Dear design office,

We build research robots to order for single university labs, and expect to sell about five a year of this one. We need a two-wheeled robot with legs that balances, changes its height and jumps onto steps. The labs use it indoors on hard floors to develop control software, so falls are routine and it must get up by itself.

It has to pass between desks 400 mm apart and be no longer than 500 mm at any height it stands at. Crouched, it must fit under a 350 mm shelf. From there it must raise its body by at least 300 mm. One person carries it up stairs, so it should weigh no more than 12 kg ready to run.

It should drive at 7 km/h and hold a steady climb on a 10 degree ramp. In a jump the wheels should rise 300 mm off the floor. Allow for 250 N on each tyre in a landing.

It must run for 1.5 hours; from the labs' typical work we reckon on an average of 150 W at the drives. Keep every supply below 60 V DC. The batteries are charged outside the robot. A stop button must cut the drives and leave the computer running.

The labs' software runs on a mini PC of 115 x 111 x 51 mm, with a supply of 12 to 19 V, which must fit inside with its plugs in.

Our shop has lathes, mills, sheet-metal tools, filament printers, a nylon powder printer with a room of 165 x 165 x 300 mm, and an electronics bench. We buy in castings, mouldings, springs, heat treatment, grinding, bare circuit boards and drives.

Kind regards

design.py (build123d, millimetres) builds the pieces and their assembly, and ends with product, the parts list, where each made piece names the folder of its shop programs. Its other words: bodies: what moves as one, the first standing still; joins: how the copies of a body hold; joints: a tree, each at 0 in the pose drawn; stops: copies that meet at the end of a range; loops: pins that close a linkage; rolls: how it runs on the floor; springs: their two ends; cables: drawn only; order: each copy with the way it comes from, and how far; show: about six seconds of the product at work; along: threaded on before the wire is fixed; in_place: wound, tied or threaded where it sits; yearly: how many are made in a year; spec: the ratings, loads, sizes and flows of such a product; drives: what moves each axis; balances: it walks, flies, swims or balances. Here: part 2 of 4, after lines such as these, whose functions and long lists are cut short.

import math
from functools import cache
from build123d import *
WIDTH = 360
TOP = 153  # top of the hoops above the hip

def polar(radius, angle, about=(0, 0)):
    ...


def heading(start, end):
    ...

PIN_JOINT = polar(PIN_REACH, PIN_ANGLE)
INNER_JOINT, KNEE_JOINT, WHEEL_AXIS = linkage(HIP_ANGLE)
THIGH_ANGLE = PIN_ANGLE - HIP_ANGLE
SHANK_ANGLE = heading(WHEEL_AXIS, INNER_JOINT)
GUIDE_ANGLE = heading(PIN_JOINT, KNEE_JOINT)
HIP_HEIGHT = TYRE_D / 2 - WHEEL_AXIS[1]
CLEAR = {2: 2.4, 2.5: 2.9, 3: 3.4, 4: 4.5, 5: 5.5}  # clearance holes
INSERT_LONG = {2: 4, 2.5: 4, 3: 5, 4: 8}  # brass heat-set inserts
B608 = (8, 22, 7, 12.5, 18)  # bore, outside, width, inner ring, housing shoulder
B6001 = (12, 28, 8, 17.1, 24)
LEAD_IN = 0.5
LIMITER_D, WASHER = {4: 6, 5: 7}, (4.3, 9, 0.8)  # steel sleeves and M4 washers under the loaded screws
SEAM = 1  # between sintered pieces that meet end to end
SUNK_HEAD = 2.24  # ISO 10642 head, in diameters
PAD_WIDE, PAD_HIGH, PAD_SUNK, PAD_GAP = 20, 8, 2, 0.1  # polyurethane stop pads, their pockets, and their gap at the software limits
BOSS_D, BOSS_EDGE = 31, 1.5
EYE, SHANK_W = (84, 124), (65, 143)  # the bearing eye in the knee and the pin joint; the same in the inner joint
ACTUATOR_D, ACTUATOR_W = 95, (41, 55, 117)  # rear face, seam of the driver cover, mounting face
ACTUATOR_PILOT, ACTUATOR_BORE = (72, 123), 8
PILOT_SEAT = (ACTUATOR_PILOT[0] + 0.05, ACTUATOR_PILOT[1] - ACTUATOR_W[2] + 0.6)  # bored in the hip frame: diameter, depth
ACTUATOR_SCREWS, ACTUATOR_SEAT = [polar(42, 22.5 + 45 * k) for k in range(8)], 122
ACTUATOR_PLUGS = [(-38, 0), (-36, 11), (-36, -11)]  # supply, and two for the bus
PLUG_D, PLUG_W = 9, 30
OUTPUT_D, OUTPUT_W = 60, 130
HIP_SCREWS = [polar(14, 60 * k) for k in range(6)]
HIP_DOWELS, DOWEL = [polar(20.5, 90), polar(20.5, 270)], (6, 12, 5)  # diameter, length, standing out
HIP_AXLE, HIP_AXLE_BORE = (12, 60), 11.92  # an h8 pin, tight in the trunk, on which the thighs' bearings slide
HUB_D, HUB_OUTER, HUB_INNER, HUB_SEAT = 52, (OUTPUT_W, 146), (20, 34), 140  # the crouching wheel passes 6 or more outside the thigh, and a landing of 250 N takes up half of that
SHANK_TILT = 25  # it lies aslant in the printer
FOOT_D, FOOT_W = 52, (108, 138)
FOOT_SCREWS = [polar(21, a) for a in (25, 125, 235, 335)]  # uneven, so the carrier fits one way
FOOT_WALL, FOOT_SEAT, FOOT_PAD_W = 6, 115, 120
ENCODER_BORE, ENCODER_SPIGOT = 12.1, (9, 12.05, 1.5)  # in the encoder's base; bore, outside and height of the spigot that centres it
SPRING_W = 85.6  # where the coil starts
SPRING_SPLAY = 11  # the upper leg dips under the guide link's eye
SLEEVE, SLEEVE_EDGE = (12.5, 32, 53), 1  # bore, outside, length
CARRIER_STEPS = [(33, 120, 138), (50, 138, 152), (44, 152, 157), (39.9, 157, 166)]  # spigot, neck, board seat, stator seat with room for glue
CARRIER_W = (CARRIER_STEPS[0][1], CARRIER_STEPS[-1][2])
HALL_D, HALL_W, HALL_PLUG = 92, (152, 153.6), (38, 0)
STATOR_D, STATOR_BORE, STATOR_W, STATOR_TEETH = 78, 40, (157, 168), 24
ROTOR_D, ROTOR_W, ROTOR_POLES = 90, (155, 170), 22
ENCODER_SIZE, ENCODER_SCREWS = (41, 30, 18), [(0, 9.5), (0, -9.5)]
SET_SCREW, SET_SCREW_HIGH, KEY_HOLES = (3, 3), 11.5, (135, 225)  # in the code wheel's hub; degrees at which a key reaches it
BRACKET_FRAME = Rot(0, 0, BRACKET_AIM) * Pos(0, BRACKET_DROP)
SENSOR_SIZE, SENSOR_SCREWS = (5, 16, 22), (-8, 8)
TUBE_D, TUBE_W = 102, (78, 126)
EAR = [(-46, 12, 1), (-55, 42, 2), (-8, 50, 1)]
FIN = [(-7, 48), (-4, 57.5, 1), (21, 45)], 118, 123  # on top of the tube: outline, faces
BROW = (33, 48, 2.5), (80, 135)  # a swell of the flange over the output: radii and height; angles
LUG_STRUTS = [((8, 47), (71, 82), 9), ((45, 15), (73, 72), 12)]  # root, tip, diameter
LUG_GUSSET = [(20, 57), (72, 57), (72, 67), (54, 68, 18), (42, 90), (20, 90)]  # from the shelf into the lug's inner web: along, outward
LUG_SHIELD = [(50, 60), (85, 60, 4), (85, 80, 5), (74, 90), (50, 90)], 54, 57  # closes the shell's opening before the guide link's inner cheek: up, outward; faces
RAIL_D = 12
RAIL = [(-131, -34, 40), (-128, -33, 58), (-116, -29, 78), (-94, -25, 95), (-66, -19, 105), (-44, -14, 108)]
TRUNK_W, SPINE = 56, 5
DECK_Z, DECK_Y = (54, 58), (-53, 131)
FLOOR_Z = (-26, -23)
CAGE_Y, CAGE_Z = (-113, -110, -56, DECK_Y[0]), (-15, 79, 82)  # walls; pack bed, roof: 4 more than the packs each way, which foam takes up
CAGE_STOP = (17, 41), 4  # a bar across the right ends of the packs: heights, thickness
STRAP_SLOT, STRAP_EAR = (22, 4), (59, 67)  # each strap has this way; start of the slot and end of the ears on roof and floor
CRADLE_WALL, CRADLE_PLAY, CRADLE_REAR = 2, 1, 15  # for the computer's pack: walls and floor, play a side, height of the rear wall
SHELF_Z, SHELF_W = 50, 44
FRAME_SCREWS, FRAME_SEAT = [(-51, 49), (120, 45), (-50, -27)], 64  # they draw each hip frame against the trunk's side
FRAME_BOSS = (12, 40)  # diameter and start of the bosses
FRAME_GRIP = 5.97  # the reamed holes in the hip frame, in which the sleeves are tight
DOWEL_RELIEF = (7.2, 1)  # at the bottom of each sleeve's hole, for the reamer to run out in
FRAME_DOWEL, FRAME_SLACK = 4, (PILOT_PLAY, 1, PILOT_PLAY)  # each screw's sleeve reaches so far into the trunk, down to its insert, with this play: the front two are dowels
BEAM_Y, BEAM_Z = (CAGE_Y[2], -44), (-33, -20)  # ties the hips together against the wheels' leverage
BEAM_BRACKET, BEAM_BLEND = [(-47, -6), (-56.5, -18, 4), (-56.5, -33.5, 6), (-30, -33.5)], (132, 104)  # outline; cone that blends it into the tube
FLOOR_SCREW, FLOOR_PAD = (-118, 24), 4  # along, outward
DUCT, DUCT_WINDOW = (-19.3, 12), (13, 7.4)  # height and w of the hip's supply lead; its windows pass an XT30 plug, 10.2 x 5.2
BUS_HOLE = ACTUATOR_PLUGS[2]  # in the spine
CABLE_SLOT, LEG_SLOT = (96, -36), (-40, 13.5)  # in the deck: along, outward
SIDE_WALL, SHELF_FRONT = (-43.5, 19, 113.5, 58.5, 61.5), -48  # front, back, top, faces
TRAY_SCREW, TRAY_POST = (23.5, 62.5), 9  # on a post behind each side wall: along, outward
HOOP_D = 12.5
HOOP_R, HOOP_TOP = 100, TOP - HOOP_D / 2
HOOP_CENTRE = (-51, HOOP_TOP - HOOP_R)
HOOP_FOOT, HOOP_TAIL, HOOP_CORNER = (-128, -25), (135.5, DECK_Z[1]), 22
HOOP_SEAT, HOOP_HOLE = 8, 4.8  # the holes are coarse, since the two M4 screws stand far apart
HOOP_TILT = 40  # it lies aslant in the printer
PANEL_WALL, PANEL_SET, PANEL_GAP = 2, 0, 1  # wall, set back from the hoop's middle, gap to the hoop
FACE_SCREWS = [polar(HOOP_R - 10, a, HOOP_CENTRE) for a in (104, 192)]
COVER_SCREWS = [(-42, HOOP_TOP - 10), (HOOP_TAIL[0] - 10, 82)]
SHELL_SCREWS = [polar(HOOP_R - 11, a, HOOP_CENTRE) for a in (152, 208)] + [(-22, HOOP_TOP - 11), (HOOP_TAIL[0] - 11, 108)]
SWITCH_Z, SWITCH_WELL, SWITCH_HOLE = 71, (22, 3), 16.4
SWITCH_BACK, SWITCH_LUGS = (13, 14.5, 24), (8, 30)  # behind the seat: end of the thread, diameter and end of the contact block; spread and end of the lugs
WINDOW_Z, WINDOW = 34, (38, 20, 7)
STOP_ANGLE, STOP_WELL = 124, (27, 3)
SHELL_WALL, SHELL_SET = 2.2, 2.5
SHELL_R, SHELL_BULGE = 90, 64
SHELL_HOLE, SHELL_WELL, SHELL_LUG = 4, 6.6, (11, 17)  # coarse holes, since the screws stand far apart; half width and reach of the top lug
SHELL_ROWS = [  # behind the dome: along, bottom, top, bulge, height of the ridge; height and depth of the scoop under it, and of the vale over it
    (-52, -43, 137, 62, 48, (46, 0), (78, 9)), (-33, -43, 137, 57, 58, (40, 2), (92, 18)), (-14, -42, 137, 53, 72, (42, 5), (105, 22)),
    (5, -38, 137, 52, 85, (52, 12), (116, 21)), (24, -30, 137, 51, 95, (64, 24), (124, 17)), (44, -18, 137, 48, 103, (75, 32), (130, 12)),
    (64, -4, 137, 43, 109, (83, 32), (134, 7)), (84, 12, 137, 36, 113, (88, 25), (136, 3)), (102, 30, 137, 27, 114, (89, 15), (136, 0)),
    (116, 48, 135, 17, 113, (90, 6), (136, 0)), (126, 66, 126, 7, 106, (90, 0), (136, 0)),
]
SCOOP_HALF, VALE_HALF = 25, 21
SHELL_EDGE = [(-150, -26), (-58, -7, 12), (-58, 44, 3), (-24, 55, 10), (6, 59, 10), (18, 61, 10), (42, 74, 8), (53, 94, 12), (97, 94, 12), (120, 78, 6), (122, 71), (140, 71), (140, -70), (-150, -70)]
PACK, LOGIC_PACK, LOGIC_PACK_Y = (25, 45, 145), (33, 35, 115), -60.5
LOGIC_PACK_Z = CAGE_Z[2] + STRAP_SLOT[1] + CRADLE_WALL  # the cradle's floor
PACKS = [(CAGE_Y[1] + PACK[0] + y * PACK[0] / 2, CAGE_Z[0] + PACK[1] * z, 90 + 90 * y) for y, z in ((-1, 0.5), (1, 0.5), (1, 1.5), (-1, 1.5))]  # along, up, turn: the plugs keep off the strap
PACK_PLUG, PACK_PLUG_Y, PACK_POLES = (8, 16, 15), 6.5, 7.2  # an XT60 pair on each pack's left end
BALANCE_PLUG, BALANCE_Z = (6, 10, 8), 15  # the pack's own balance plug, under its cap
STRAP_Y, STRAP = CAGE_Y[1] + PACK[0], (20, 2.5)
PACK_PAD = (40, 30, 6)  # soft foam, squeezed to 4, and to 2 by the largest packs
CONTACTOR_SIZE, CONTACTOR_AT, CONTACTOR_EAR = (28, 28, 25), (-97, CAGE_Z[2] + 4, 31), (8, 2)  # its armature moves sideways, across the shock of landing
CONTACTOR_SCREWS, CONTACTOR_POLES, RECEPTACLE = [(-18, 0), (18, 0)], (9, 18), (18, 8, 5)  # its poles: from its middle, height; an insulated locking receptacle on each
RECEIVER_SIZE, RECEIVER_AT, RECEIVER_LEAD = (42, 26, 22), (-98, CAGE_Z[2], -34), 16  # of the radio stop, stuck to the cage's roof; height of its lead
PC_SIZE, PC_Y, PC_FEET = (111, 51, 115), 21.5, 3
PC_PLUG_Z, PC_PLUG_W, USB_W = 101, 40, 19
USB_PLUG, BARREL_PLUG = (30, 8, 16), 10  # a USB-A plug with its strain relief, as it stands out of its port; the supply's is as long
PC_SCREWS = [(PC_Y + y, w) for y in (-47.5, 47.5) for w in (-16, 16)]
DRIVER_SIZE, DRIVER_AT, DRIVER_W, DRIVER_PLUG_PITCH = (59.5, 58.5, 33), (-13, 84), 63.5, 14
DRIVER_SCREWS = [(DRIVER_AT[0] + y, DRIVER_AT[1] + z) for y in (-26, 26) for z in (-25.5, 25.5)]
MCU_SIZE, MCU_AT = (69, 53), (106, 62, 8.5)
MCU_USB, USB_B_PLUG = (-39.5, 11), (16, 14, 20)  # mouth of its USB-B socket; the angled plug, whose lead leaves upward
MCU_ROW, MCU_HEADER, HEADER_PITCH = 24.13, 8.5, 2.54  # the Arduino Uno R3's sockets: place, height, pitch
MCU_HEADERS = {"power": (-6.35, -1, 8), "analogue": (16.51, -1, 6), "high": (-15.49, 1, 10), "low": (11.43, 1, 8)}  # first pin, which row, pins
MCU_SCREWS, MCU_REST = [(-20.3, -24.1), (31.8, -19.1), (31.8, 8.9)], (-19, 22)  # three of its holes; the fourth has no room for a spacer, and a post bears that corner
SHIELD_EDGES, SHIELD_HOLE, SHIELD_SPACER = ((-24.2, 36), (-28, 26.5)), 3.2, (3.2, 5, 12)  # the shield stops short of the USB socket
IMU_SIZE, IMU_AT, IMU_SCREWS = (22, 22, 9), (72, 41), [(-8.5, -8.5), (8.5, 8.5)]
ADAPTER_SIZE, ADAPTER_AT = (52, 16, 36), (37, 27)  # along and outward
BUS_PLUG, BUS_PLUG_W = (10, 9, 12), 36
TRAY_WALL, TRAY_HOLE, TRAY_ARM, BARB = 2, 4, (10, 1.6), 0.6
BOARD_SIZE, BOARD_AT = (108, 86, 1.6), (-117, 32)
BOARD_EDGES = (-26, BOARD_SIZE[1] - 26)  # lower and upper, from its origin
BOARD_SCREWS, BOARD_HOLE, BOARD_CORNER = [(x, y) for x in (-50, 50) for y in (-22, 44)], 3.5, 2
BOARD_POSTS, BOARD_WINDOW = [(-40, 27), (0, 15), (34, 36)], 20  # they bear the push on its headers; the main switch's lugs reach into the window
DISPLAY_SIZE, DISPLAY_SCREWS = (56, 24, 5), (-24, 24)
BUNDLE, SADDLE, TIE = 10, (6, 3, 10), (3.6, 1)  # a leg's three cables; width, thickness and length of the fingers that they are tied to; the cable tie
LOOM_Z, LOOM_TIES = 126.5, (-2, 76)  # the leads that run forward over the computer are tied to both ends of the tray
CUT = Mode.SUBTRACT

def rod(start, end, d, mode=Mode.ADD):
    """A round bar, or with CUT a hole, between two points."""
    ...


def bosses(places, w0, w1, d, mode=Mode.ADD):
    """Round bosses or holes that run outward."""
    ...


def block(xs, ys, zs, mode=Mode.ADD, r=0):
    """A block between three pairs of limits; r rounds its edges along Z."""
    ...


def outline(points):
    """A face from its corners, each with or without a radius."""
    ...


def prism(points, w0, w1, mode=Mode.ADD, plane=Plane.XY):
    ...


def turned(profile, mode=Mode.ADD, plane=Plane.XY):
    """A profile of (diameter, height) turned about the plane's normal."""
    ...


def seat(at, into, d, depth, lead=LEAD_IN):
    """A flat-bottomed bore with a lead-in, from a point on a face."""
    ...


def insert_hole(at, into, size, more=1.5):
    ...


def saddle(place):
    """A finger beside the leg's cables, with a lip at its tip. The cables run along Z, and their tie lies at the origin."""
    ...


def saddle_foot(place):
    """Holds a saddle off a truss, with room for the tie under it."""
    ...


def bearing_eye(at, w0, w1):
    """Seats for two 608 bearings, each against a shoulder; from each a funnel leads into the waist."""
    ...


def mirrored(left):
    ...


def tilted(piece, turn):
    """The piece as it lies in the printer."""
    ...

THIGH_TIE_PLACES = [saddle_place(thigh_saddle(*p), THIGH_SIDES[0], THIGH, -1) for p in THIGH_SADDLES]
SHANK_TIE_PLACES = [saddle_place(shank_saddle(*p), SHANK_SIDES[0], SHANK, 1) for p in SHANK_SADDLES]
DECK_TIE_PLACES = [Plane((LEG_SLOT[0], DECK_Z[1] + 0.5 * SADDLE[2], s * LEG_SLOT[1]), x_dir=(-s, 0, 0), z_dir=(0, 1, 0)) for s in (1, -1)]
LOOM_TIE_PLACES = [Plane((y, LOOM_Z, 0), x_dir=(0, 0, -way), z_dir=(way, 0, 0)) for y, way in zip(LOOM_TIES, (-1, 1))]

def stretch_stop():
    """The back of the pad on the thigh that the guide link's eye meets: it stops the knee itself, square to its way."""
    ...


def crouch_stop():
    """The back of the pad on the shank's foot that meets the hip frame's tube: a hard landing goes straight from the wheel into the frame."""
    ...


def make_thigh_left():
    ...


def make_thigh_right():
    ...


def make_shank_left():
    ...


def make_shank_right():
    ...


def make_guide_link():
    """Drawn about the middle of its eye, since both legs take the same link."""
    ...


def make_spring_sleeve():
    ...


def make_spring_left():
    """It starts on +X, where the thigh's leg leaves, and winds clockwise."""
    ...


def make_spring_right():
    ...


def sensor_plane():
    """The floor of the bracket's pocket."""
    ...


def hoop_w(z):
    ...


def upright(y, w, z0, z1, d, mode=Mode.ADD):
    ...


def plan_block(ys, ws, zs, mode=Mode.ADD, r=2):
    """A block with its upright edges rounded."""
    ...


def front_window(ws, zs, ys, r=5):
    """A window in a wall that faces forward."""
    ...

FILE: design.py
@cache
def make_hip_frame_left():
    w0, w1 = TUBE_W
    front, back, top, wall0, wall1 = SIDE_WALL
    foot, tail = (*HOOP_FOOT, hoop_w(HOOP_FOOT[1])), (*HOOP_TAIL, hoop_w(HOOP_TAIL[1]))
    low = FLOOR_Z[0] - FLOOR_PAD
    with BuildPart() as frame:
        # Bracket from the tube to the trunk's beam.
        prism(BEAM_BRACKET, TRUNK_W, BEAM_BLEND[1])
        turned([(0, TRUNK_W), (BEAM_BLEND[0], TRUNK_W), (BEAM_BLEND[0], FRAME_SEAT), (TUBE_D - 2, BEAM_BLEND[1]), (0, BEAM_BLEND[1])], Mode.INTERSECT)
        # Tube and flange for the actuator.
        turned([(0, w0), (TUBE_D, w0, 1), (TUBE_D, w1, 1.5), (0, w1)])
        prism(EAR, ACTUATOR_W[2], w1 - 1.5)
        prism(*FIN)
        (r0, r1, high), (start, end) = BROW
        revolve(Rot(0, 0, start) * Plane.XZ.location * outline([(r0, w1), (r1, w1), (r0 + 1, w1 + high)]), Axis.Z, end - start)
        # Lug of the pin joint, on four struts and two webs.
        for start, end, d in LUG_STRUTS:
            for w in (EYE[0] + d / 2 + 1, EYE[1] - d / 2 - 1):
                rod((*start, w), (*end, w), d)
        for w in (EYE[0] + 5.5, sum(EYE) / 2):
            prism([LUG_STRUTS[0][0], LUG_STRUTS[1][0], LUG_STRUTS[1][1], LUG_STRUTS[0][1]], w - 1.5, w + 1.5)
        bosses([PIN_JOINT], *EYE, BOSS_D)
        # Shelf that reaches under the trunk's deck, with the wall for the wheel controller.
        prism([(SHELF_FRONT, TRUNK_W), (tail[0] + 7, TRUNK_W, 2), (tail[0] + 7, 72, 5), (100, 68), (45, 68, 15), (16, 112, 5), (SHELF_FRONT + 10, 112, 5), (SHELF_FRONT, 76, 5)],
              -DECK_Z[0], -SHELF_Z, plane=Plane.XZ)
        (y0, z0), (y1, z1), _ = FRAME_SCREWS
        plan_block((y0 + 7, y1 - 7), (SHELF_W, TRUNK_W + 4), (SHELF_Z, DECK_Z[0]))
        block((y0 - 5.5, back + 1), DECK_Z, (TRUNK_W, wall1))
        block((back + 1, tail[0] + 5), DECK_Z, (TRUNK_W, 68))
        block((y0 - 5.5, y0 + 23), (z0 - 6, DECK_Z[0]), (TRUNK_W, FRAME_SEAT))
        block((y1 - 18, y1 + 11), (z1 - 6, DECK_Z[0]), (TRUNK_W, FRAME_SEAT), r=3)
        for y in (-30, 24):
            block((y - 2, y + 2), (30, SHELF_Z), (62, 100))
        prism(LUG_GUSSET, -DECK_Z[1], 4 - SHELF_Z, plane=Plane.XZ)
        prism(*LUG_SHIELD, plane=Plane.YZ)
        block((front, back), (DECK_Z[0], top), (wall0, wall1), r=3)
        block((front + 12, back - 12), (DECK_Z[1] + 12, top - 12), (wall0, wall1), CUT, r=6)
        bosses(DRIVER_SCREWS, wall0, DRIVER_W, 7)
        for screw in DRIVER_SCREWS:
            insert_hole((*screw, DRIVER_W), (0, 0, -1), 3, 0)
        upright(*TRAY_SCREW, DECK_Z[0], top, TRAY_POST)
        block((back - 3, TRAY_SCREW[0]), (DECK_Z[0], top), (wall0, wall1))
        insert_hole((TRAY_SCREW[0], top, TRAY_SCREW[1]), (0, -1, 0), 3)
        # Rail round the front; the two halves meet in the middle.
        path = Edge.make_spline(RAIL, tangents=[(0, 0, 1), (1, 0.2, 0.1)])
        sweep(Face(Wire.make_circle(RAIL_D / 2, Plane(RAIL[0], z_dir=(0, 0, 1)))), Wire([path]))
        bosses([RAIL[0][:2]], SEAM / 2, RAIL[0][2], RAIL_D)
        turned([(0, -22), (RAIL_D - 2, -22), (RAIL_D + 4, -10), (RAIL_D + 14, 3), (0, 3)], plane=Plane(RAIL[-1], z_dir=path % 1))
        # Pad under the trunk's floor; its hole is as coarse as the hoop's.
        y, w = FLOOR_SCREW
        plan_block((RAIL[0][0] + 2, y + 5.5), (w - 6, w + 6), (low, FLOOR_Z[0]))
        upright(y, w, low, FLOOR_Z[0], HOOP_HOLE, CUT)
        # Seats for the hoop's ends.
        for (y, z, w), deep, d in ((foot, 10, HOOP_D + 1), (tail, 15, HOOP_D + 2)):
            upright(y, w, z - deep, z, d)
            upright(y, w, z - 16, z - HOOP_SEAT, WASHER[1] + 0.6, CUT)
            upright(y, w, z - HOOP_SEAT, z, HOOP_HOLE, CUT)
        # Bores.
        bosses([(0, 0)], SHELF_W, ACTUATOR_W[2], ACTUATOR_D + 0.8, CUT)
        seat((0, 0, ACTUATOR_W[2]), (0, 0, 1), *PILOT_SEAT)
        bosses([(0, 0)], ACTUATOR_W[2], w1, OUTPUT_D + 2, CUT)
        bosses(ACTUATOR_SCREWS, ACTUATOR_W[2], w1, LIMITER_D[4], CUT)
        bosses(ACTUATOR_SCREWS, ACTUATOR_SEAT, w1 + high, 7.6, CUT)
        for screw in FRAME_SCREWS:
            seat((*screw, TRUNK_W), (0, 0, 1), FRAME_GRIP, FRAME_SEAT - TRUNK_W)
        bosses(FRAME_SCREWS, FRAME_SEAT, w1, WASHER[1] + 0.6, CUT)
        bearing_eye(PIN_JOINT, *EYE)
    return frame.part


def make_hip_frame_right():
    return mirrored(make_hip_frame_left())


def mcu_place(x, y, above=0):
    return MCU_AT[0] + y, MCU_AT[1] + above, MCU_AT[2] + x


def board_place(x, y, above=0):
    return BOARD_AT[0] - above, BOARD_AT[1] + y, x


def switch_window():
    """Where the main switch's axis meets the power board, up from the board's origin."""
    rise = SWITCH_Z - HOOP_CENTRE[1]
    return round(HOOP_CENTRE[1] + rise * (HOOP_CENTRE[0] - BOARD_AT[0]) / math.sqrt((HOOP_R - PANEL_SET) ** 2 - rise**2) - BOARD_AT[1])


def imu_place(x, y, above=0):
    return IMU_AT[0] + x, IMU_AT[1] - y, -SPINE / 2 - above


@cache
def make_trunk_frame():
    y0, y1, y2, y3 = CAGE_Y
    bed, roof0, roof1 = CAGE_Z
    across = (-TRUNK_W, TRUNK_W)
    with BuildPart() as trunk:
        # Battery cage: the packs slide in from the left, against a bar.
        block((y0, y3), (FLOOR_Z[0], roof1), across, r=2)
        block((y1, y2), (FLOOR_Z[1], roof0), across, CUT)
        block((y1, y2), (FLOOR_Z[1], bed), (-2, 2))
        (zs, thick), end = CAGE_STOP, PACK[2] / 2
        plan_block((y0, y3), (-end - thick, 4 - TRUNK_W), zs, r=2)
        block((y1, y2), zs, (-end, 0), CUT)
        rod((y0, BOARD_AT[1] + switch_window(), 0), (y0 + 1, BOARD_AT[1] + switch_window(), 0), BOARD_WINDOW, CUT)
        # Their strap runs from an ear on the floor to an ear on the roof.
        (wide, slot), (start, end) = STRAP_SLOT, STRAP_EAR
        for zs in (FLOOR_Z, (roof0, roof1)):
            plan_block((STRAP_Y - wide / 2 - 5, STRAP_Y + wide / 2 + 5), (TRUNK_W - 4, end), zs)
            block((STRAP_Y - wide / 2, STRAP_Y + wide / 2), zs, (start, start + slot), CUT)
        # Cradle for the computer's pack, whose strap passes under two bridges. The front wall guards the pack from the stop button.
        half, long = LOGIC_PACK[0] / 2 + CRADLE_PLAY, (-LOGIC_PACK[2] / 2, LOGIC_PACK[2] / 2)
        block((LOGIC_PACK_Y - half - CRADLE_WALL, LOGIC_PACK_Y + half + CRADLE_WALL), (roof0, LOGIC_PACK_Z), long)
        block((LOGIC_PACK_Y - wide / 2, LOGIC_PACK_Y + wide / 2), (roof1, roof1 + slot), long, CUT)
        block((LOGIC_PACK_Y - wide / 2, LOGIC_PACK_Y + wide / 2), (roof1, LOGIC_PACK_Z), (long[0] + 15, long[1] - 15), CUT)
        for way, high in ((-1, LOGIC_PACK[1]), (1, CRADLE_REAR)):
            block((LOGIC_PACK_Y + way * half, LOGIC_PACK_Y + way * (half + CRADLE_WALL)), (LOGIC_PACK_Z, LOGIC_PACK_Z + high), (-45, 45))
        for x, _ in CONTACTOR_SCREWS:
            y, z, w = CONTACTOR_AT
            upright(y, w + x, roof1, z, 8)
            insert_hole((y, z, w + x), (0, -1, 0), 3, 0.5)
        # Deck, beam, and the spine that carries the hip axle.
        block(DECK_Y, DECK_Z, across)
        block(BEAM_Y, BEAM_Z, across, r=2)
        block((FRAME_SCREWS[1][0] - FRAME_BOSS[0], FRAME_SCREWS[1][0] + FRAME_BOSS[0] / 2), (SHELF_Z - 3, DECK_Z[0]), (-SHELF_W + 1, SHELF_W - 1))
        prism([(y3, BEAM_Z[0]), (BEAM_Y[1], BEAM_Z[0]), (4, -13), (12, -5), (104, DECK_Z[0]), (y3, DECK_Z[0])], -SPINE / 2, SPINE / 2)
        prism([(6, 20, 4), (24, 20, 4), (60, 44, 2), (2, 44, 4)], -SPINE / 2, SPINE / 2, CUT)
        block((IMU_AT[0] - IMU_SIZE[0] / 2 - 2, IMU_AT[0] + IMU_SIZE[0] / 2 + 2), (IMU_AT[1] - IMU_SIZE[1] / 2 - 2, DECK_Z[1]), (-SPINE / 2, SPINE / 2), r=3)
        bosses([BUS_HOLE], -SPINE / 2, SPINE / 2, 14, CUT)
        bosses([(0, 0)], 1 - HUB_INNER[0], HUB_INNER[0] - 1, 28)
        bosses([(0, 0)], -HUB_INNER[0], HUB_INNER[0], 16.5)
        y, w = CABLE_SLOT
        plan_block((y - 10, y + 10), (w - 7, w + 7), DECK_Z, CUT, 3)
        for s in (1, -1):
            block((y1, y2), (FLOOR_Z[1], bed), (s * 45, s * 56))
            front_window(sorted((s * 12, s * 36)), (4, 62), (y0, y1))
            front_window(sorted((s * 20, s * 44)), (10, 38), (y2, y3))
            y, w = FLOOR_SCREW
            block((y - 5, y1), (FLOOR_Z[0], bed), (s * w - 5, s * w + 5))
            insert_hole((y, FLOOR_Z[0], s * w), (0, 1, 0), 4)
            # The hip's supply lead is pushed under the packs with its plug on.
            (z, w), (wide, high) = DUCT, DUCT_WINDOW
            front_window((s * w - wide / 2, s * w + wide / 2), (z - high / 2, z + high / 2), (y0, BEAM_Y[1]), 1)
            # The leg's plugs drop through a window, and their cables are tied to a finger at its end.
            y, w = LEG_SLOT
            plan_block((y3 + 0.5, y + 7.5), sorted((s * (w - BUNDLE / 2), s * (w + 23))), DECK_Z, CUT, 2)
            plan_block((-17, 35), sorted((s * 8, s * 38)), DECK_Z, CUT, 6)
            for y, z in FRAME_SCREWS[:2]:
                block((y - FRAME_BOSS[0] / 2, y + FRAME_BOSS[0] / 2), (z - FRAME_BOSS[0] / 2, DECK_Z[1]), (s * FRAME_BOSS[1], s * TRUNK_W), r=2)
            for screw, play in zip(FRAME_SCREWS, FRAME_SLACK):
                seat((*screw, s * TRUNK_W), (0, 0, -s), LIMITER_D[4] + play, FRAME_DOWEL)
                bosses([screw], s * (TRUNK_W - FRAME_DOWEL), s * (TRUNK_W - FRAME_DOWEL + DOWEL_RELIEF[1]), DOWEL_RELIEF[0], CUT)
                insert_hole((*screw, s * (TRUNK_W - FRAME_DOWEL)), (0, 0, -s), 4)
        for place in DECK_TIE_PLACES:
            saddle(place)
        for y, w in PC_SCREWS:
            upright(y, w, DECK_Z[1], DECK_Z[1] + PC_FEET, 9)
            upright(y, w, DECK_Z[0], DECK_Z[1] + PC_FEET, CLEAR[3], CUT)
        for screw in MCU_SCREWS:
            y, z, w = mcu_place(*screw)
            upright(y, w, DECK_Z[1], z, 7)
            insert_hole((y, z, w), (0, -1, 0), 3)
        y, z, w = mcu_place(*MCU_REST)
        upright(y, w, DECK_Z[1], z, 5)
        for screw in BOARD_SCREWS:
            y, z, w = board_place(*screw)
            rod((y, z, w), (y0, z, w), 7)
            insert_hole((y, z, w), (1, 0, 0), 3, 0)
        for post in BOARD_POSTS:
            y, z, w = board_place(*post)
            rod((y, z, w), (y0, z, w), 5)
        for screw in IMU_SCREWS:
            insert_hole(imu_place(*screw), (0, 0, 1), 2)
        for s in (1, -1):
            seat((0, 0, s * HUB_INNER[0]), (0, 0, -s), HIP_AXLE_BORE, HUB_INNER[0])
    return trunk.part


def make_adapter_tray():
    """It bridges the computer. Each bus adapter lies between two ribs, under the barbs of two sprung arms."""
    (long, high, wide), (y, w), (broad, thick) = ADAPTER_SIZE, ADAPTER_AT, TRAY_ARM
    z0, z1 = SIDE_WALL[2], SIDE_WALL[2] + TRAY_WALL
    end, half, catch = long / 2 + 0.3, w + wide / 2 + 4, z1 + high + 0.2
    with BuildPart() as tray:
        plan_block((y - end - TRAY_WALL, y + end + TRAY_WALL), (-half, half), (z0, z1), r=1)
        plan_block((TRAY_SCREW[0] - 8, TRAY_SCREW[0] + 8), (-TRAY_SCREW[1] - TRAY_POST / 2, TRAY_SCREW[1] + TRAY_POST / 2), (z0, z1), r=4)
        for s in (1, -1):
            block((y + s * end, y + s * (end + TRAY_WALL)), (z1, z1 + 3), (1 - half, half - 1))
            plan_block((y - end + 8, y + end - 8), (s * w - wide / 2 + 6, s * w + wide / 2 - 6), (z0, z1), CUT, 4)
            upright(TRAY_SCREW[0], s * TRAY_SCREW[1], z0, z1, TRAY_HOLE, CUT)
            for k in (1, -1):
                side = s * w + k * (wide / 2 + 0.2)
                arm = [(z1, 0), (catch, 0), (catch, -BARB - 0.2), (catch + 2.5, 0.6), (catch + 2.5, thick), (z1, thick)]
                prism([(z, side + k * out) for z, out in arm], y - broad / 2, y + broad / 2, plane=Plane.YZ)
        block((LOOM_TIES[0] + 3, LOOM_TIES[1] - 3), (z0, z1), (-SADDLE[0], SADDLE[0]))
        for place in LOOM_TIE_PLACES:
            saddle(place)
            saddle_foot(place)
    return tray.part


# ================================================================ hoops and covers
def hoop_line(inset=0):
    """The hoop's line in side view, from its foot over the top to its tail: a wire of lines and arcs."""
    reach = math.dist(HOOP_FOOT, HOOP_CENTRE)
    touch = heading(HOOP_CENTRE, HOOP_FOOT) % 360 - math.degrees(math.acos(HOOP_R / reach))
    r, corner = HOOP_R - inset, (HOOP_TAIL[0] - HOOP_CORNER, HOOP_TOP - HOOP_CORNER)
    with BuildLine() as line:
        Line(polar(-inset, touch, HOOP_FOOT), polar(r, touch, HOOP_CENTRE))
        ThreePointArc(*[polar(r, a, HOOP_CENTRE) for a in (touch, 150, 90)])
        Line(polar(r, 90, HOOP_CENTRE), polar(HOOP_CORNER - inset, 90, corner))
        ThreePointArc(*[polar(HOOP_CORNER - inset, a, corner) for a in (90, 45, 0)])
        Line(polar(HOOP_CORNER - inset, 0, corner), (HOOP_TAIL[0] - inset, HOOP_TAIL[1]))
    return line.wire()


def on_hoop(point):
    """The nearest point of the hoop's line."""
    near = hoop_line().closest_points(Vertex(*point, 0))[0]
    return near.X, near.Y


def tab(screw, d, w0, w1, reach=None):
    """A round-ended lug from a screw's place toward the hoop's line."""
    end = polar(reach or math.dist(screw, on_hoop(screw)), heading(screw, on_hoop(screw)), screw)
    with BuildSketch(Plane.XY.offset(w0)) as section:
        SlotCenterPoint(((screw[0] + end[0]) / 2, (screw[1] + end[1]) / 2), end, d)
    extrude(section.sketch, amount=w1 - w0)


def panel_seat(screw):
    return hoop_w(screw[1]) - HOOP_D / 2 - 0.2


def shell_seat(screw):
    return hoop_w(screw[1]) + 1


@cache
def hoop():
    lean = lambda p: Vector(p.X, p.Y, hoop_w(p.Y))
    path = Wire([Edge.make_line(lean(e @ 0), lean(e @ 1)) if e.geom_type == GeomType.LINE else Edge.make_three_point_arc(*[lean(e @ t) for t in (0, 0.5, 1)])
                 for e in hoop_line().order_edges()])
    with BuildPart() as bar:
        sweep(Face(Wire.make_circle(HOOP_D / 2, Plane(path @ 0, z_dir=path % 0))), path, transition=Transition.ROUND)
        for y, z in (HOOP_FOOT, HOOP_TAIL):
            upright(y, hoop_w(z), z, z + 11, HOOP_D + 1)
            block((y - 15, y + 15), (z - 10, z), (hoop_w(z) - 15, hoop_w(z) + 15), CUT)
            insert_hole((y, z, hoop_w(z)), (0, 1, 0), 4)
        for screw in FACE_SCREWS + COVER_SCREWS:
            tab(screw, 8, panel_seat(screw), panel_seat(screw) + 4, 5)
            bosses([screw], panel_seat(screw), panel_seat(screw) + 4, CLEAR[3], CUT)
            bosses([screw], panel_seat(screw) + 4, panel_seat(screw) + 16, 6.4, CUT)
        for screw in SHELL_SCREWS:
            tab(screw, 8, shell_seat(screw) - 5.5, shell_seat(screw))
            insert_hole((*screw, shell_seat(screw)), (0, 0, -1), 3)
    return bar.part


def make_hoop_left():
    return tilted(hoop(), Rot(HOOP_TILT, 0, 0))


def make_hoop_right():
    return tilted(mirrored(hoop()), Rot(HOOP_TILT, 0, 0))


def panel(ys, low, screws):
    """A stretch of the skin between the hoops, with a boss for each screw."""
    outer, inner = hoop_line(PANEL_SET), hoop_line(PANEL_SET + PANEL_WALL)
    band = Face(Wire([*outer.edges(), *inner.edges(), Edge.make_line(outer @ 0, inner @ 0), Edge.make_line(outer @ 1, inner @ 1)]))
    edge = lambda z: hoop_w(z) - HOOP_D / 2 - PANEL_GAP
    extrude(band, amount=WIDTH / 4, both=True)
    prism([(low, -edge(low)), (TOP, -edge(TOP)), (TOP, edge(TOP)), (low, edge(low))], *ys, Mode.INTERSECT, Plane.YZ)
    for screw in screws:
        for s in (1, -1):
            w0, w1 = sorted((s * panel_seat(screw), s * (panel_seat(screw) - 9)))
            tab(screw, 8, w0, w1, 5.5)
            insert_hole((*screw, s * panel_seat(screw)), (0, 0, -s), 3)


def face_plane(z=None, angle=None):
    """On the face's outside, at a height or at an angle about the hoops' centre; its normal points out."""
    r = HOOP_R - PANEL_SET
    angle = angle or 180 - math.degrees(math.asin((z - HOOP_CENTRE[1]) / r))
    return Plane((*polar(r, angle, HOOP_CENTRE), 0), x_dir=(0, 0, 1), z_dir=(*polar(1, angle), 0))


SWITCH_AT, STOP_AT, WINDOW_AT = face_plane(SWITCH_Z), face_plane(angle=STOP_ANGLE), face_plane(WINDOW_Z)


@cache
def make_face_panel():
    wide, high, deep = WINDOW
    with BuildPart() as face:
        panel((-2 * HOOP_R, HOOP_CENTRE[0] - SEAM / 2), HOOP_FOOT[1] + 1, FACE_SCREWS)
        for plane, (d, sunk) in ((SWITCH_AT, SWITCH_WELL), (STOP_AT, STOP_WELL)):
            turned([(0, -1.5), (d + 4, -1.5), (d + 4, -sunk - 2.5), (0, -sunk - 2.5)], plane=plane)
            turned([(0, 1), (d, 1), (d, -sunk), (SWITCH_HOLE, -sunk), (SWITCH_HOLE, -sunk - 3), (0, -sunk - 3)], CUT, plane)
        with BuildSketch(WINDOW_AT.offset(-1.5)):
            SlotOverall(DISPLAY_SIZE[0], high + 4)
        extrude(amount=1.5 - deep)
        with BuildSketch(WINDOW_AT.offset(1)):
            SlotOverall(wide, high)
        extrude(amount=-deep - 1, mode=CUT)
        for x in DISPLAY_SCREWS:
            rod(WINDOW_AT.from_local_coords((x, 0, -deep)), WINDOW_AT.from_local_coords((x, 0, -1.2)), 1.7, CUT)
    return face.part


def make_top_cover():
    with BuildPart() as cover:
        panel((HOOP_CENTRE[0] + SEAM / 2, 2 * HOOP_R), DECK_Z[1] + 1, COVER_SCREWS)
        for k in range(5):  # outlets for the computer's cooling air
            plan_block((42 + 10 * k, 46 + 10 * k), (-40, 40), (HOOP_TOP - 5, TOP), CUT, 1.9)
    return cover.part


def shell_body(wall):
    """The side shell's bulge: a dome in front that runs out in a rising ridge, scooped below to clear the pin joint."""
    y, z = HOOP_CENTRE
    rows = []
    for angle in (3, 16, 30, 45, 60, 76):
        along, r = polar(SHELL_R - wall, angle)
        rows.append((y - along, z - r, z + r, (SHELL_BULGE - wall) * r / (SHELL_R - wall), z, (z, 0), (z, 0)))
    for a, z0, z1, bulge, *shape in SHELL_ROWS:
        rows.append((a - wall * (a > 100), z0 + wall, z1 - wall, bulge - wall, *shape))
    sections, steps = [], 24
    for a, z0, z1, bulge, peak, (scoop, depth), (vale, sunk) in rows:
        points = []
        for k in range(steps + 1):
            up, out = polar(1, 180 * k / steps)
            height = peak + up * (z1 - peak if up > 0 else peak - z0)
            hollow = depth * out * math.exp(-abs((height - scoop) / (SCOOP_HALF + 0.8 * wall)) ** 3)
            hollow += sunk * out * math.exp(-((height - vale) / (VALE_HALF + 0.5 * wall)) ** 2)
            points.append((a, height, hoop_w(height) + SHELL_SET + bulge * out - hollow - (0.5 if wall and k in (0, steps) else 0)))
        sections.append(Wire([Edge.make_spline(points, parameters=list(range(steps + 1))), Edge.make_line(points[-1], points[0])]))
    return Solid.make_loft(sections)


@cache
def make_side_shell_left():
    outside = shell_body(0)
    with BuildPart() as room:
        add(shell_body(SHELL_WALL))
        for screw in SHELL_SCREWS:
            bosses([screw], 0, WIDTH / 2, 10.5, CUT)
    with BuildPart() as shell:
        add(outside)
        add(room.part, mode=CUT)
        prism(SHELL_EDGE, 0, WIDTH / 2, CUT)
        (y, z), (half, reach), face = SHELL_SCREWS[2], SHELL_LUG, shell_seat(SHELL_SCREWS[2])
        prism([(y - half, z + 4.5, 1), (y, z - half, 2), (y + half, z + 4.5, 1)], face + 3.5, face + reach)
        for screw in SHELL_SCREWS:
            bosses([screw], shell_seat(screw), shell_seat(screw) + 3, 8.4)
            bosses([screw], shell_seat(screw) + 3, WIDTH / 2, SHELL_WELL, CUT)
            bosses([screw], 0, shell_seat(screw) + 3, SHELL_HOLE, CUT)
    return shell.part


def make_side_shell_right():
    return mirrored(make_side_shell_left())


def make_power_board():
    wide, _, thick = BOARD_SIZE
    with BuildPart() as board:
        block((-wide / 2, wide / 2), BOARD_EDGES, (0, thick), r=BOARD_CORNER)
        bosses(BOARD_SCREWS, 0, thick, BOARD_HOLE, CUT)
        bosses([(0, switch_window())], 0, thick, BOARD_WINDOW, CUT)
    return board.part


def make_sensor_shield():
    with BuildPart() as board:
        block(*SHIELD_EDGES, (0, BOARD_SIZE[2]), r=BOARD_CORNER)
        bosses(MCU_SCREWS, 0, BOARD_SIZE[2], SHIELD_HOLE, CUT)
    return board.part


# ================================================================ bought units
def make_hip_actuator():
    _, seam, face = ACTUATOR_W
    pilot, nose = ACTUATOR_PILOT
    with BuildPart() as case:
        turned([(ACTUATOR_BORE, seam), (ACTUATOR_D, seam), (ACTUATOR_D, face - 1), (ACTUATOR_D - 2, face), (pilot, face), (pilot, nose - LEAD_IN), (pilot - 1, nose),
                (OUTPUT_D + 0.1, nose), (OUTPUT_D + 0.1, face - 10), (ACTUATOR_BORE, face - 10)])
        bosses(ACTUATOR_SCREWS, face - 10, face, 4, CUT)
    return case.part


def make_hip_actuator_cover():
    """The end that holds the actuator's driver, with the plugs of its supply and bus."""
    rear, seam, _ = ACTUATOR_W
    with BuildPart() as cover:
        turned([(ACTUATOR_BORE, rear), (ACTUATOR_D - 10, rear), (ACTUATOR_D, rear + 5), (ACTUATOR_D, seam), (ACTUATOR_BORE, seam)])
        bosses(ACTUATOR_PLUGS, PLUG_W, rear + 2, PLUG_D)
    return cover.part


def make_hip_output():
    with BuildPart() as flange:
        turned([(ACTUATOR_BORE, ACTUATOR_W[2] - 10), (OUTPUT_D, ACTUATOR_W[2] - 10), (OUTPUT_D, OUTPUT_W - LEAD_IN), (OUTPUT_D - 1, OUTPUT_W), (ACTUATOR_BORE, OUTPUT_W)])
        bosses(HIP_SCREWS, OUTPUT_W - 12, OUTPUT_W, 5, CUT)
        bosses(HIP_DOWELS, OUTPUT_W - DOWEL[1] + DOWEL[2], OUTPUT_W, DOWEL[0], CUT)
    return flange.part


def make_wheel_stator():
    w0, w1 = STATOR_W
    with BuildPart() as core:
        with BuildSketch(Plane.XY.offset(w0)):
            Circle(STATOR_D / 2)
            Circle(STATOR_D / 2 - 1.5, mode=CUT)
            with PolarLocations(STATOR_D / 2 - 1, STATOR_TEETH, 180 / STATOR_TEETH):
                Rectangle(4, 2, mode=CUT)
            with PolarLocations(STATOR_D / 2 - 8, STATOR_TEETH):
                Rectangle(14, 3)
            Circle(STATOR_BORE / 2 + 5)
            Circle(STATOR_BORE / 2, mode=CUT)
        extrude(amount=w1 - w0)
    return core.part


def make_wheel_winding():
    w0, w1 = STATOR_W
    middle = STATOR_D / 2 - 7.5
    with BuildPart() as coils:
        with PolarLocations(middle, STATOR_TEETH):
            with Locations((0, 0, (w0 + w1) / 2)):
                Box(10, 6.4, w1 - w0 + 5)
                Box(10, 3, w1 - w0, mode=CUT)
        turned([(2 * middle - 6, HALL_W[1]), (2 * middle + 2, HALL_W[1]), (2 * middle + 2, w0 - 2), (2 * middle - 6, w0 - 2)])
    return coils.part


def make_hall_board():
    x, y = HALL_PLUG
    with BuildPart() as board:
        bosses([(0, 0)], *HALL_W, HALL_D)
        bosses([(0, 0)], *HALL_W, CARRIER_STEPS[2][0] + 0.2, CUT)
        block((x - 4, x + 4), (y - 7, y + 7), (HALL_W[0] - 6, HALL_W[0]))
        bosses([polar(STATOR_D / 2 - 1.5, 150 + 30 * k) for k in range(3)], HALL_W[1], HALL_W[1] + 2.5, 3)
    return board.part

def make_wheel_rotor():
    w0, w1 = ROTOR_W
    with BuildPart() as ring:
        turned([(ROTOR_D - 5, w0), (ROTOR_D, w0), (ROTOR_D, w1), (ROTOR_D - 5, w1)])
        with BuildSketch(Plane.XY.offset(STATOR_W[0] - 0.5)):
            Circle(ROTOR_D / 2 - 2)
            Circle(STATOR_D / 2 + 0.6, mode=CUT)
            with PolarLocations(STATOR_D / 2 + 2, ROTOR_POLES):
                Rectangle(6, 1.5, mode=CUT)
        extrude(amount=STATOR_W[1] - STATOR_W[0] + 1)
    return ring.part


def make_encoder():
    """Housing and read head; it stands on its mounting face, with its plug toward +X."""
    long, wide, high = ENCODER_SIZE
    with BuildPart() as case:
        prism([(-wide / 2, -wide / 2, wide / 2 - 1), (long - wide / 2, -wide / 2, 4), (long - wide / 2, wide / 2, 4), (-wide / 2, wide / 2, wide / 2 - 1)], 0, high)
        fillet(case.faces().sort_by(Axis.Z)[-1].edges(), 1.5)
        block((long - wide / 2, long - wide / 2 + 5), (-7, 7), (5, 11))
        bosses([(0, 0)], 6, high - 2, 26, CUT)
        bosses([(0, 0)], 0, 6, ENCODER_BORE, CUT)
        bosses(ENCODER_SCREWS, 0, 3, CLEAR[2.5], CUT)
        bosses(ENCODER_SCREWS, 3, high, 5, CUT)
        for angle in KEY_HOLES:
            rod((0, 0, SET_SCREW_HIGH), (*polar(wide, angle), SET_SCREW_HIGH), SET_SCREW[0] + 1, CUT)
    return case.part


def make_code_wheel():
    with BuildPart() as disc:
        turned([(8, 2), (12, 2), (12, 8), (14, 8), (14, 15), (8, 15)])
        rod((0, 0, SET_SCREW_HIGH), (-8, 0, SET_SCREW_HIGH), SET_SCREW[0], CUT)
    return disc.part


def make_distance_sensor():
    deep, high, wide = SENSOR_SIZE
    with BuildPart() as sensor:
        block((-wide / 2, wide / 2), (-high / 2, high / 2), (0, 1.6), r=1)
        block((-5, 5), (-high / 2, high / 2), (1.6, deep), r=1)
        bosses([(0, -2), (0, 2)], deep - 0.6, deep, 2.4, CUT)
        bosses([(w, 0) for w in SENSOR_SCREWS], 0, 1.6, 2.4, CUT)
    return sensor.part


def pack(size):
    with BuildPart() as cells:
        Box(*size)
        fillet(cells.edges(), 2.5)
    return cells.part


def make_motor_pack():
    """With the plug of the series harness in its socket, and its capped balance plug."""
    with BuildPart() as cells:
        add(pack(PACK))
        for (wide, high, out), z in ((PACK_PLUG, 0), (BALANCE_PLUG, BALANCE_Z)):
            block((-PACK_PLUG_Y - wide / 2, -PACK_PLUG_Y + wide / 2), (z - high / 2, z + high / 2), (PACK[2] / 2 - 1, PACK[2] / 2 + out), r=1)
    return cells.part


def make_computer_pack():
    return pack(LOGIC_PACK)


def make_pack_pad():
    long, wide, thick = PACK_PAD
    with BuildPart() as pad:
        block((-wide / 2, wide / 2), (-long / 2, long / 2), (0, thick))
    return pad.part


def make_pack_strap():
    """Over the left ends of the motor packs; each end goes through its ear's slot and closes on itself."""
    (wide, thick), (start, end), face = STRAP, STRAP_EAR, PACK[2] / 2
    bar, top = start + STRAP_SLOT[1], CAGE_Z[0] + 2 * PACK[1]
    inside = [(FLOOR_Z[0], end), (FLOOR_Z[0], bar), (FLOOR_Z[1], bar), (FLOOR_Z[1], end), (CAGE_Z[0], face + thick),
              (top, face + thick), (CAGE_Z[1], end), (CAGE_Z[1], bar), (CAGE_Z[2], bar), (CAGE_Z[2], end)]
    outside = [(CAGE_Z[2] + thick, end), (CAGE_Z[2] + thick, bar - thick), (CAGE_Z[1] - thick, bar - thick), (CAGE_Z[1] - thick, end - 1), (top, face - 2.5), (top - 2.5, face),
               (CAGE_Z[0] + 2.5, face), (CAGE_Z[0], face - 2.5), (FLOOR_Z[1] + thick, end - 2), (FLOOR_Z[1] + thick, bar - thick), (FLOOR_Z[0] - thick, bar - thick), (FLOOR_Z[0] - thick, end)]
    with BuildPart() as strap:
        prism(inside + outside, STRAP_Y - wide / 2, STRAP_Y + wide / 2, plane=Plane.YZ)
    return strap.part


def make_computer_strap():
    """Round the length of the computer's pack and the bridges of its cradle."""
    (wide, thick), end = STRAP, LOGIC_PACK[2] / 2
    low, high = LOGIC_PACK_Z - CRADLE_WALL, LOGIC_PACK_Z + LOGIC_PACK[1]
    loop = outline([(low, -end), (high, -end), (high, end), (low, end)])
    with BuildPart() as strap:
        with BuildSketch(Plane.YZ.offset(LOGIC_PACK_Y)):
            offset(loop, thick)
            add(loop, mode=CUT)
        extrude(amount=wide / 2, both=True)
    return strap.part


def make_contactor():
    """It stands on its base, with the receptacles of its two poles toward +X."""
    (long, wide, high), (ear, thick), (pole, z), (out, broad, tall) = CONTACTOR_SIZE, CONTACTOR_EAR, CONTACTOR_POLES, RECEPTACLE
    with BuildPart() as relay:
        block((-long / 2, long / 2), (-wide / 2, wide / 2), (0, high), r=1.5)
        block((-long / 2 - ear, long / 2 + ear), (-ear / 2 - 1, ear / 2 + 1), (0, thick), r=2)
        bosses(CONTACTOR_SCREWS, 0, thick, CLEAR[3], CUT)
        for y in (pole, -pole):
            block((long / 2 - 1, long / 2 + out), (y - broad / 2, y + broad / 2), (z - tall / 2, z + tall / 2))
    return relay.part


def make_radio_receiver():
    """It stands on its adhesive pad."""
    long, wide, high = RECEIVER_SIZE
    with BuildPart() as receiver:
        block((-long / 2, long / 2), (-wide / 2, wide / 2), (0, high), r=1.5)
    return receiver.part


def make_mini_pc():
    long, high, wide = PC_SIZE
    z0, back = DECK_Z[1] + PC_FEET, PC_Y + long / 2
    with BuildPart() as pc:
        plan_block((PC_Y - long / 2, back), (-wide / 2, wide / 2), (z0, z0 + high), r=10)
        for y, w in PC_SCREWS:
            upright(y, w, z0, z0 + 6, 3, CUT)
        for k in range(-5, 6):
            block((back - 1.5, back), (z0 + 19, z0 + 31), (k * 7 - 2, k * 7 + 2), CUT)
        # Three USB plugs and the supply's.
        out, thick, broad = USB_PLUG
        for w in (USB_W, -USB_W, -PC_PLUG_W):
            block((back - 1, back + out), (PC_PLUG_Z - thick / 2, PC_PLUG_Z + thick / 2), (w - broad / 2, w + broad / 2))
        rod((back - 1, PC_PLUG_Z, PC_PLUG_W), (back + out, PC_PLUG_Z, PC_PLUG_W), BARREL_PLUG)
    return pc.part


def make_wheel_controller():
    long, high, tall = DRIVER_SIZE
    holes = [(y - DRIVER_AT[0], z - DRIVER_AT[1]) for y, z in DRIVER_SCREWS]
    with BuildPart() as driver:
        block((-long / 2, long / 2), (-high / 2, high / 2), (0, 1.6), r=2)
        block((-18, 18), (-20, 20), (1.6, 18))
        block((-19.5, 19.5), (-21, 21), (18, 19.6))
        for k in range(-3, 3):
            block((-15, 15), (k * 5 - 0.8, k * 5 + 0.8), (19.6, tall))
        for s in (1, -1):
            for p in (-DRIVER_PLUG_PITCH, 0, DRIVER_PLUG_PITCH):
                block((s * 21, s * long / 2), (p - 5.5, p + 5.5), (1.6, 11.6))
                block((p - 5.5, p + 5.5), (s * 22, s * high / 2), (1.6, 11.6))
        bosses(holes, 0, 1.6, 3.2, CUT)
    return driver.part


def make_microcontroller():
    """With its USB plug."""
    long, high = MCU_SIZE
    (mouth, usb), (out, wide, tall), half = MCU_USB, USB_B_PLUG, HEADER_PITCH / 2
    with BuildPart() as board:
        block((-long / 2, long / 2), (-high / 2, high / 2), (0, 1.6), r=2)
        block((mouth, mouth + 15), (usb - 6, usb + 6), (1.6, 12.5))
        block((mouth - out, mouth), (usb - wide / 2, usb + wide / 2), (0, tall), r=2)
        block((-long / 2 - 2, -long / 2 + 10), (-23, -14), (1.6, 12.5))
        for x, k, pins in MCU_HEADERS.values():
            block((x - half, x - half + pins * HEADER_PITCH), (k * MCU_ROW - half, k * MCU_ROW + half), (1.6, 1.6 + MCU_HEADER))
            block((x - 0.5, x + 0.5 + (pins - 1) * HEADER_PITCH), (k * MCU_ROW - 0.5, k * MCU_ROW + 0.5), (3, 1.6 + MCU_HEADER), CUT)
        block((-7, 27), (-14, -5), (1.6, 6))
        bosses(MCU_SCREWS, 0, 1.6, 3.2, CUT)
    return board.part


def make_inertial_unit():
    wide, high, deep = IMU_SIZE
    with BuildPart() as imu:
        block((-wide / 2, wide / 2), (-high / 2, high / 2), (0, deep), r=1)
        for x, y in IMU_SCREWS:
            block((x - 3, x + 3), (y - 3, y + 3), (2, deep), CUT)
        bosses(IMU_SCREWS, 0, 2, CLEAR[2], CUT)
    return imu.part


def make_bus_adapter():
    """With its bus plug; the USB lead leaves beside it."""
    (out, high, wide), end, w = BUS_PLUG, ADAPTER_SIZE[0] / 2, BUS_PLUG_W - ADAPTER_AT[1]
    with BuildPart() as case:
        Box(*ADAPTER_SIZE)
        fillet(case.edges().filter_by(Axis.Y), 2)
        block((end, end + out), (-high / 2, high / 2), (w - wide / 2, w + wide / 2))
    return case.part


def make_voltage_display():
    wide, high, deep = DISPLAY_SIZE
    with BuildPart() as meter:
        block((-wide / 2, wide / 2), (-high / 2, high / 2), (-1.6, 0), r=3)
        block((-17, 17), (-9, 9), (-deep, -1.6))
        with BuildSketch():
            SlotOverall(WINDOW[0] - 1, WINDOW[1] - 1)
        extrude(amount=1.5)
        bosses([(x, 0) for x in DISPLAY_SCREWS], -1.6, 0, 2.4, CUT)
    return meter.part


def panel_switch(head, high):
    """Origin on its seat. Two poles, with a pair of solder lugs each."""
    (thread, body, end), (spread, tip) = SWITCH_BACK, SWITCH_LUGS
    with BuildPart() as switch:
        turned([(0, high), (head - 5, high, 0.5), (head - 5, high - 0.8), (head - 1.6, high - 0.8), (head, high - 1.6), (head, 0), (16, 0), (16, -thread), (body, -thread), (body, -end), (0, -end)])
        with BuildSketch(Plane.XY.offset(-end)):
            with GridLocations(spread - 0.8, spread - 2.8, 2, 2):
                Rectangle(0.8, 2.8)
        extrude(amount=end - tip)
    return switch.part


def make_main_switch():
    return panel_switch(19, 2)


def make_stop_button():
    return panel_switch(25, 5)


# ================================================================ standard parts
def screw(kind, d, long):
    """Origin under the head (on top of a countersunk one), shank toward -Z."""
    key = {"cap": {2: 1.5, 2.5: 2, 3: 2.5, 4: 3, 5: 4}, "button": {3: 2, 4: 2.5}, "sunk": {3: 2, 4: 2.5}, "tapping": {2.2: 1.6}}[kind][d]
    tip = [(d, -long + 0.12 * d), (0.76 * d, -long), (0, -long)]
    if kind == "cap":
        head, high = {2: 3.8, 2.5: 4.5, 3: 5.5, 4: 7, 5: 8.5}[d], d
        profile = [(0, d), (head - 0.2 * d, d), (head, 0.9 * d), (head, 0), (d, 0)]
    elif kind == "sunk":
        high, profile = 0, [(0, 0), (SUNK_HEAD * d, 0), (d, -0.62 * d)]
    else:
        head, high = 1.9 * d, (0.55 if kind == "button" else 0.83) * d
        profile = [(0, high), (0.9 * d, high), (1.7 * d, 0.45 * high), (head, 0.15 * high), (head, 0), (d, 0)]
    with BuildPart() as bolt:
        turned(profile + tip)
        with BuildSketch(Plane.XY.offset(high)):
            RegularPolygon(key / 2, 6, major_radius=False)
        extrude(amount=-0.45 * d, mode=CUT)
    return bolt.part


def set_screw(d, long):
    with BuildPart() as grub:
        turned([(0, 0), (d, 0), (d, -long + 0.12 * d), (0.76 * d, -long), (0, -long)])
        with BuildSketch():
            RegularPolygon(d / 4, 6, major_radius=False)
        extrude(amount=-0.4 * d, mode=CUT)
    return grub.part


def nut(d, flats, high, collar=0):
    corner = flats / math.cos(math.radians(30))
    bevel = (corner - flats) * 0.4
    with BuildPart() as hexagon:
        with BuildSketch():
            RegularPolygon(flats / 2, 6, major_radius=False)
        extrude(amount=high)
        turned([(0, 0), (flats, 0), (corner + 0.1, bevel), (corner + 0.1, high - bevel), (flats, high), (0, high)], Mode.INTERSECT)
        if collar:
            turned([(0, high), (flats - 0.6, high), (flats - 2, high + collar), (0, high + collar)])
        bosses([(0, 0)], 0, high + collar, d, CUT)
    return hexagon.part


def ring(bore, outside, z0, z1):
    with BuildPart() as piece:
        turned([(bore, z0), (outside, z0), (outside, z1), (bore, z1)])
    return piece.part


def limiter(d, long):
    return ring(CLEAR[d], LIMITER_D[d], -long, 0)


def insert(d):
    return ring(d, d + 1, -INSERT_LONG[d], 0)


def dowel(d, long):
    with BuildPart() as pin:
        turned([(0, 0), (0.8 * d, 0), (d, 0.1 * d), (d, long - 0.1 * d), (0.8 * d, long), (0, long)])
    return pin.part


def inner_ring(size):
    return ring(size[0], size[3], 0, size[2])


def outer_ring(size):
    _, outside, wide, inner, shoulder = size
    bore, land = inner + 0.1, shoulder - 0.6
    with BuildPart() as piece:
        turned([(bore, 0.3), (land, 0.3), (land, 0), (outside, 0), (outside, wide), (land, wide), (land, wide - 0.3), (bore, wide - 0.3)])
    return piece.part


def make_stop_pad():
    with BuildPart() as pad:
        block((-PAD_WIDE / 2, PAD_WIDE / 2), (-PAD_WIDE / 2, PAD_WIDE / 2), (0, PAD_HIGH))
    return pad.part


def make_cable_tie():
    """Drawn round a leg's cables and their finger."""
    (wide, thick), (broad, deep, _) = TIE, SADDLE
    r = BUNDLE / 2
    loop = outline([(-broad / 2, -r - deep), (broad / 2, -r - deep), (r, -1, r), (r, r, r - 0.5), (-r, r, r - 0.5), (-r, -1, r)])
    with BuildPart() as tie:
        with BuildSketch():
            offset(loop, thick)
            add(loop, mode=CUT)
        extrude(amount=wide / 2, both=True)
    return tie.part


# ================================================================ places
BODY = Plane((0, 0, HIP_HEIGHT), x_dir=(0, 1, 0), z_dir=(1, 0, 0)).location
ON_THIGH = BODY * Rot(0, 0, THIGH_ANGLE)
ON_SHANK = BODY * Pos(WHEEL_AXIS) * Rot(0, 0, SHANK_ANGLE)
ON_GUIDE = BODY * Pos(PIN_JOINT) * Rot(0, 0, GUIDE_ANGLE)
ON_WHEEL = BODY * Pos(WHEEL_AXIS)
ON_SPRING = BODY * Pos(INNER_JOINT) * Rot(0, 0, THIGH_ANGLE + 90 + SPRING_SPLAY)
OUT, IN, UP, DOWN, BACK, FORE = (0, 0, 1), (0, 0, -1), (0, 1, 0), (0, -1, 0), (1, 0, 0), (-1, 0, 0)


def at(frame, point, axis=OUT, across=None):
    return frame * Plane(point, x_dir=across or (OUT if axis[0] else BACK), z_dir=axis).location


def both(frame, points=((0, 0, 0),), axis=OUT, across=None):
    """For each point a place on the left and one on the right: odd copies are left, even ones right."""
    flip = lambda v, s: v and (v[0], v[1], s * v[2])
    return [at(frame, flip(tuple(p), s), flip(tuple(axis), s), flip(across, s)) for p in points for s in (1, -1)]


def out_at(places, w):
    return [(*p, w(p) if callable(w) else w) for p in places]


def pivots(short, long, axis=OUT):
    """At the pin joint, the knee and the inner joint."""
    return both(BODY, [(*PIN_JOINT, short), (*KNEE_JOINT, short)], axis) + both(BODY, [(*INNER_JOINT, long)], axis)


def tied_at(frame, planes):
    """A cable tie's places, each on the left and on the right."""
    return [at(frame, (p.origin.X, p.origin.Y, s * p.origin.Z), (p.z_dir.X, p.z_dir.Y, s * p.z_dir.Z), (s * p.x_dir.X, s * p.x_dir.Y, p.x_dir.Z)) for p in planes for s in (1, -1)]


STOPS = [(ON_THIGH, stretch_stop()), (ON_SHANK, crouch_stop())]
TIES = tied_at(BODY, DECK_TIE_PLACES[:1]) + tied_at(ON_THIGH, THIGH_TIE_PLACES) + tied_at(ON_SHANK, SHANK_TIE_PLACES) + [BODY * p.location for p in LOOM_TIE_PLACES]
PIVOT_BEARINGS = pivots(EYE[0], SHANK_W[0]) + pivots(EYE[1] - B608[2], SHANK_W[1] - B608[2])
WHEEL_BEARINGS = both(ON_WHEEL, [(0, 0, CARRIER_W[0]), (0, 0, CARRIER_W[1] - B6001[2])])
HIP_BEARINGS = both(BODY, [(0, 0, HUB_INNER[0])])
BRACKETS = both(ON_SHANK * BRACKET_FRAME, [(0, 0, FOOT_W[0])], IN)
SENSORS = [p * sensor_plane().location for p in BRACKETS]
ENCODERS, CODE_WHEELS = both(ON_SHANK, [(0, 0, FOOT_W[0])], IN), both(ON_WHEEL, [(0, 0, FOOT_W[0])], IN)
ACTUATOR_HEADS, THIGH_HEADS = both(BODY, out_at(ACTUATOR_SCREWS, ACTUATOR_SEAT)), both(ON_THIGH, out_at(HIP_SCREWS, HUB_SEAT))
CARRIER_HEADS = both(ON_SHANK, out_at(FOOT_SCREWS, FOOT_SEAT), IN)
HOOP_ENDS = [(y, z, hoop_w(z)) for y, z in (HOOP_FOOT, HOOP_TAIL)]
FRAME_WASHERS, HOOP_WASHERS = both(BODY, out_at(FRAME_SCREWS, FRAME_SEAT)), both(BODY, [(y, z - HOOP_SEAT, w) for y, z, w in HOOP_ENDS], DOWN)
BOARD = at(BODY, board_place(0, 0), FORE, OUT)
MCU = at(BODY, mcu_place(0, 0), UP, OUT)
IMU = at(BODY, imu_place(0, 0), IN)
CONTACTOR = at(BODY, CONTACTOR_AT, UP, OUT)
PACK_PADS = [at(BODY, (CAGE_Y[2], z, 0), FORE, OUT) for _, z, _ in PACKS[1:3]] + [at(BODY, (STRAP_Y, CAGE_Z[1], 0), DOWN, OUT)]
DISPLAY = BODY * WINDOW_AT.offset(-WINDOW[2]).location
SWITCHES = [BODY * SWITCH_AT.offset(-SWITCH_WELL[1]).location, BODY * STOP_AT.offset(-STOP_WELL[1]).location]
ADAPTER_Z = SIDE_WALL[2] + TRAY_WALL + ADAPTER_SIZE[1] / 2
ADAPTERS = both(BODY, [(ADAPTER_AT[0], ADAPTER_Z, ADAPTER_AT[1])])
TRAY_INSERTS = both(BODY, [(TRAY_SCREW[0], SIDE_WALL[2], TRAY_SCREW[1])], UP)
on_board = lambda frame, holes, high: [frame * Pos(*hole, high) for hole in holes]


if __name__ == "__main__":
    m3, m4 = insert(3), insert(4)
    button3, tapping = screw("button", 3, 6), screw("tapping", 2.2, 6.5)
    washer = ring(*WASHER[:2], 0, WASHER[2])
    copies_of = lambda piece, places: [place * piece for place in places]
    assembly = Compound(children=[
        BODY * make_trunk_frame(),  # Trunk frame-1
        BODY * make_hip_frame_left(),  # Left hip frame-1
        BODY * make_hip_frame_right(),  # Right hip frame-1
        BODY * Rot(-HOOP_TILT, 0, 0) * make_hoop_left(),  # Left hoop-1
        BODY * Rot(-HOOP_TILT, 0, 0) * make_hoop_right(),  # Right hoop-1
        BODY * make_face_panel(),  # Face panel-1
        BODY * make_top_cover(),  # Top cover-1
        BODY * make_adapter_tray(),  # Adapter tray-1
        BODY * make_side_shell_left(),  # Left side shell-1
        BODY * make_side_shell_right(),  # Right side shell-1
        ON_THIGH * make_thigh_left(),  # Left thigh-1
        ON_THIGH * make_thigh_right(),  # Right thigh-1
        ON_SHANK * Rot(0, 0, -SHANK_TILT) * make_shank_left(),  # Left shank-1
        ON_SHANK * Rot(0, 0, -SHANK_TILT) * make_shank_right(),  # Right shank-1
        *copies_of(make_guide_link(), both(ON_GUIDE, [(0, 0, sum(EYE) / 2)])),  # Guide link
        ON_SPRING * Pos(0, 0, SPRING_W) * make_spring_left(),  # Left knee spring-1
        ON_SPRING * Pos(0, 0, -SPRING_W) * make_spring_right(),  # Right knee spring-1
        *copies_of(make_spring_sleeve(), both(BODY, [(*INNER_JOINT, (sum(SHANK_W) - SLEEVE[2]) / 2)])),  # Spring sleeve
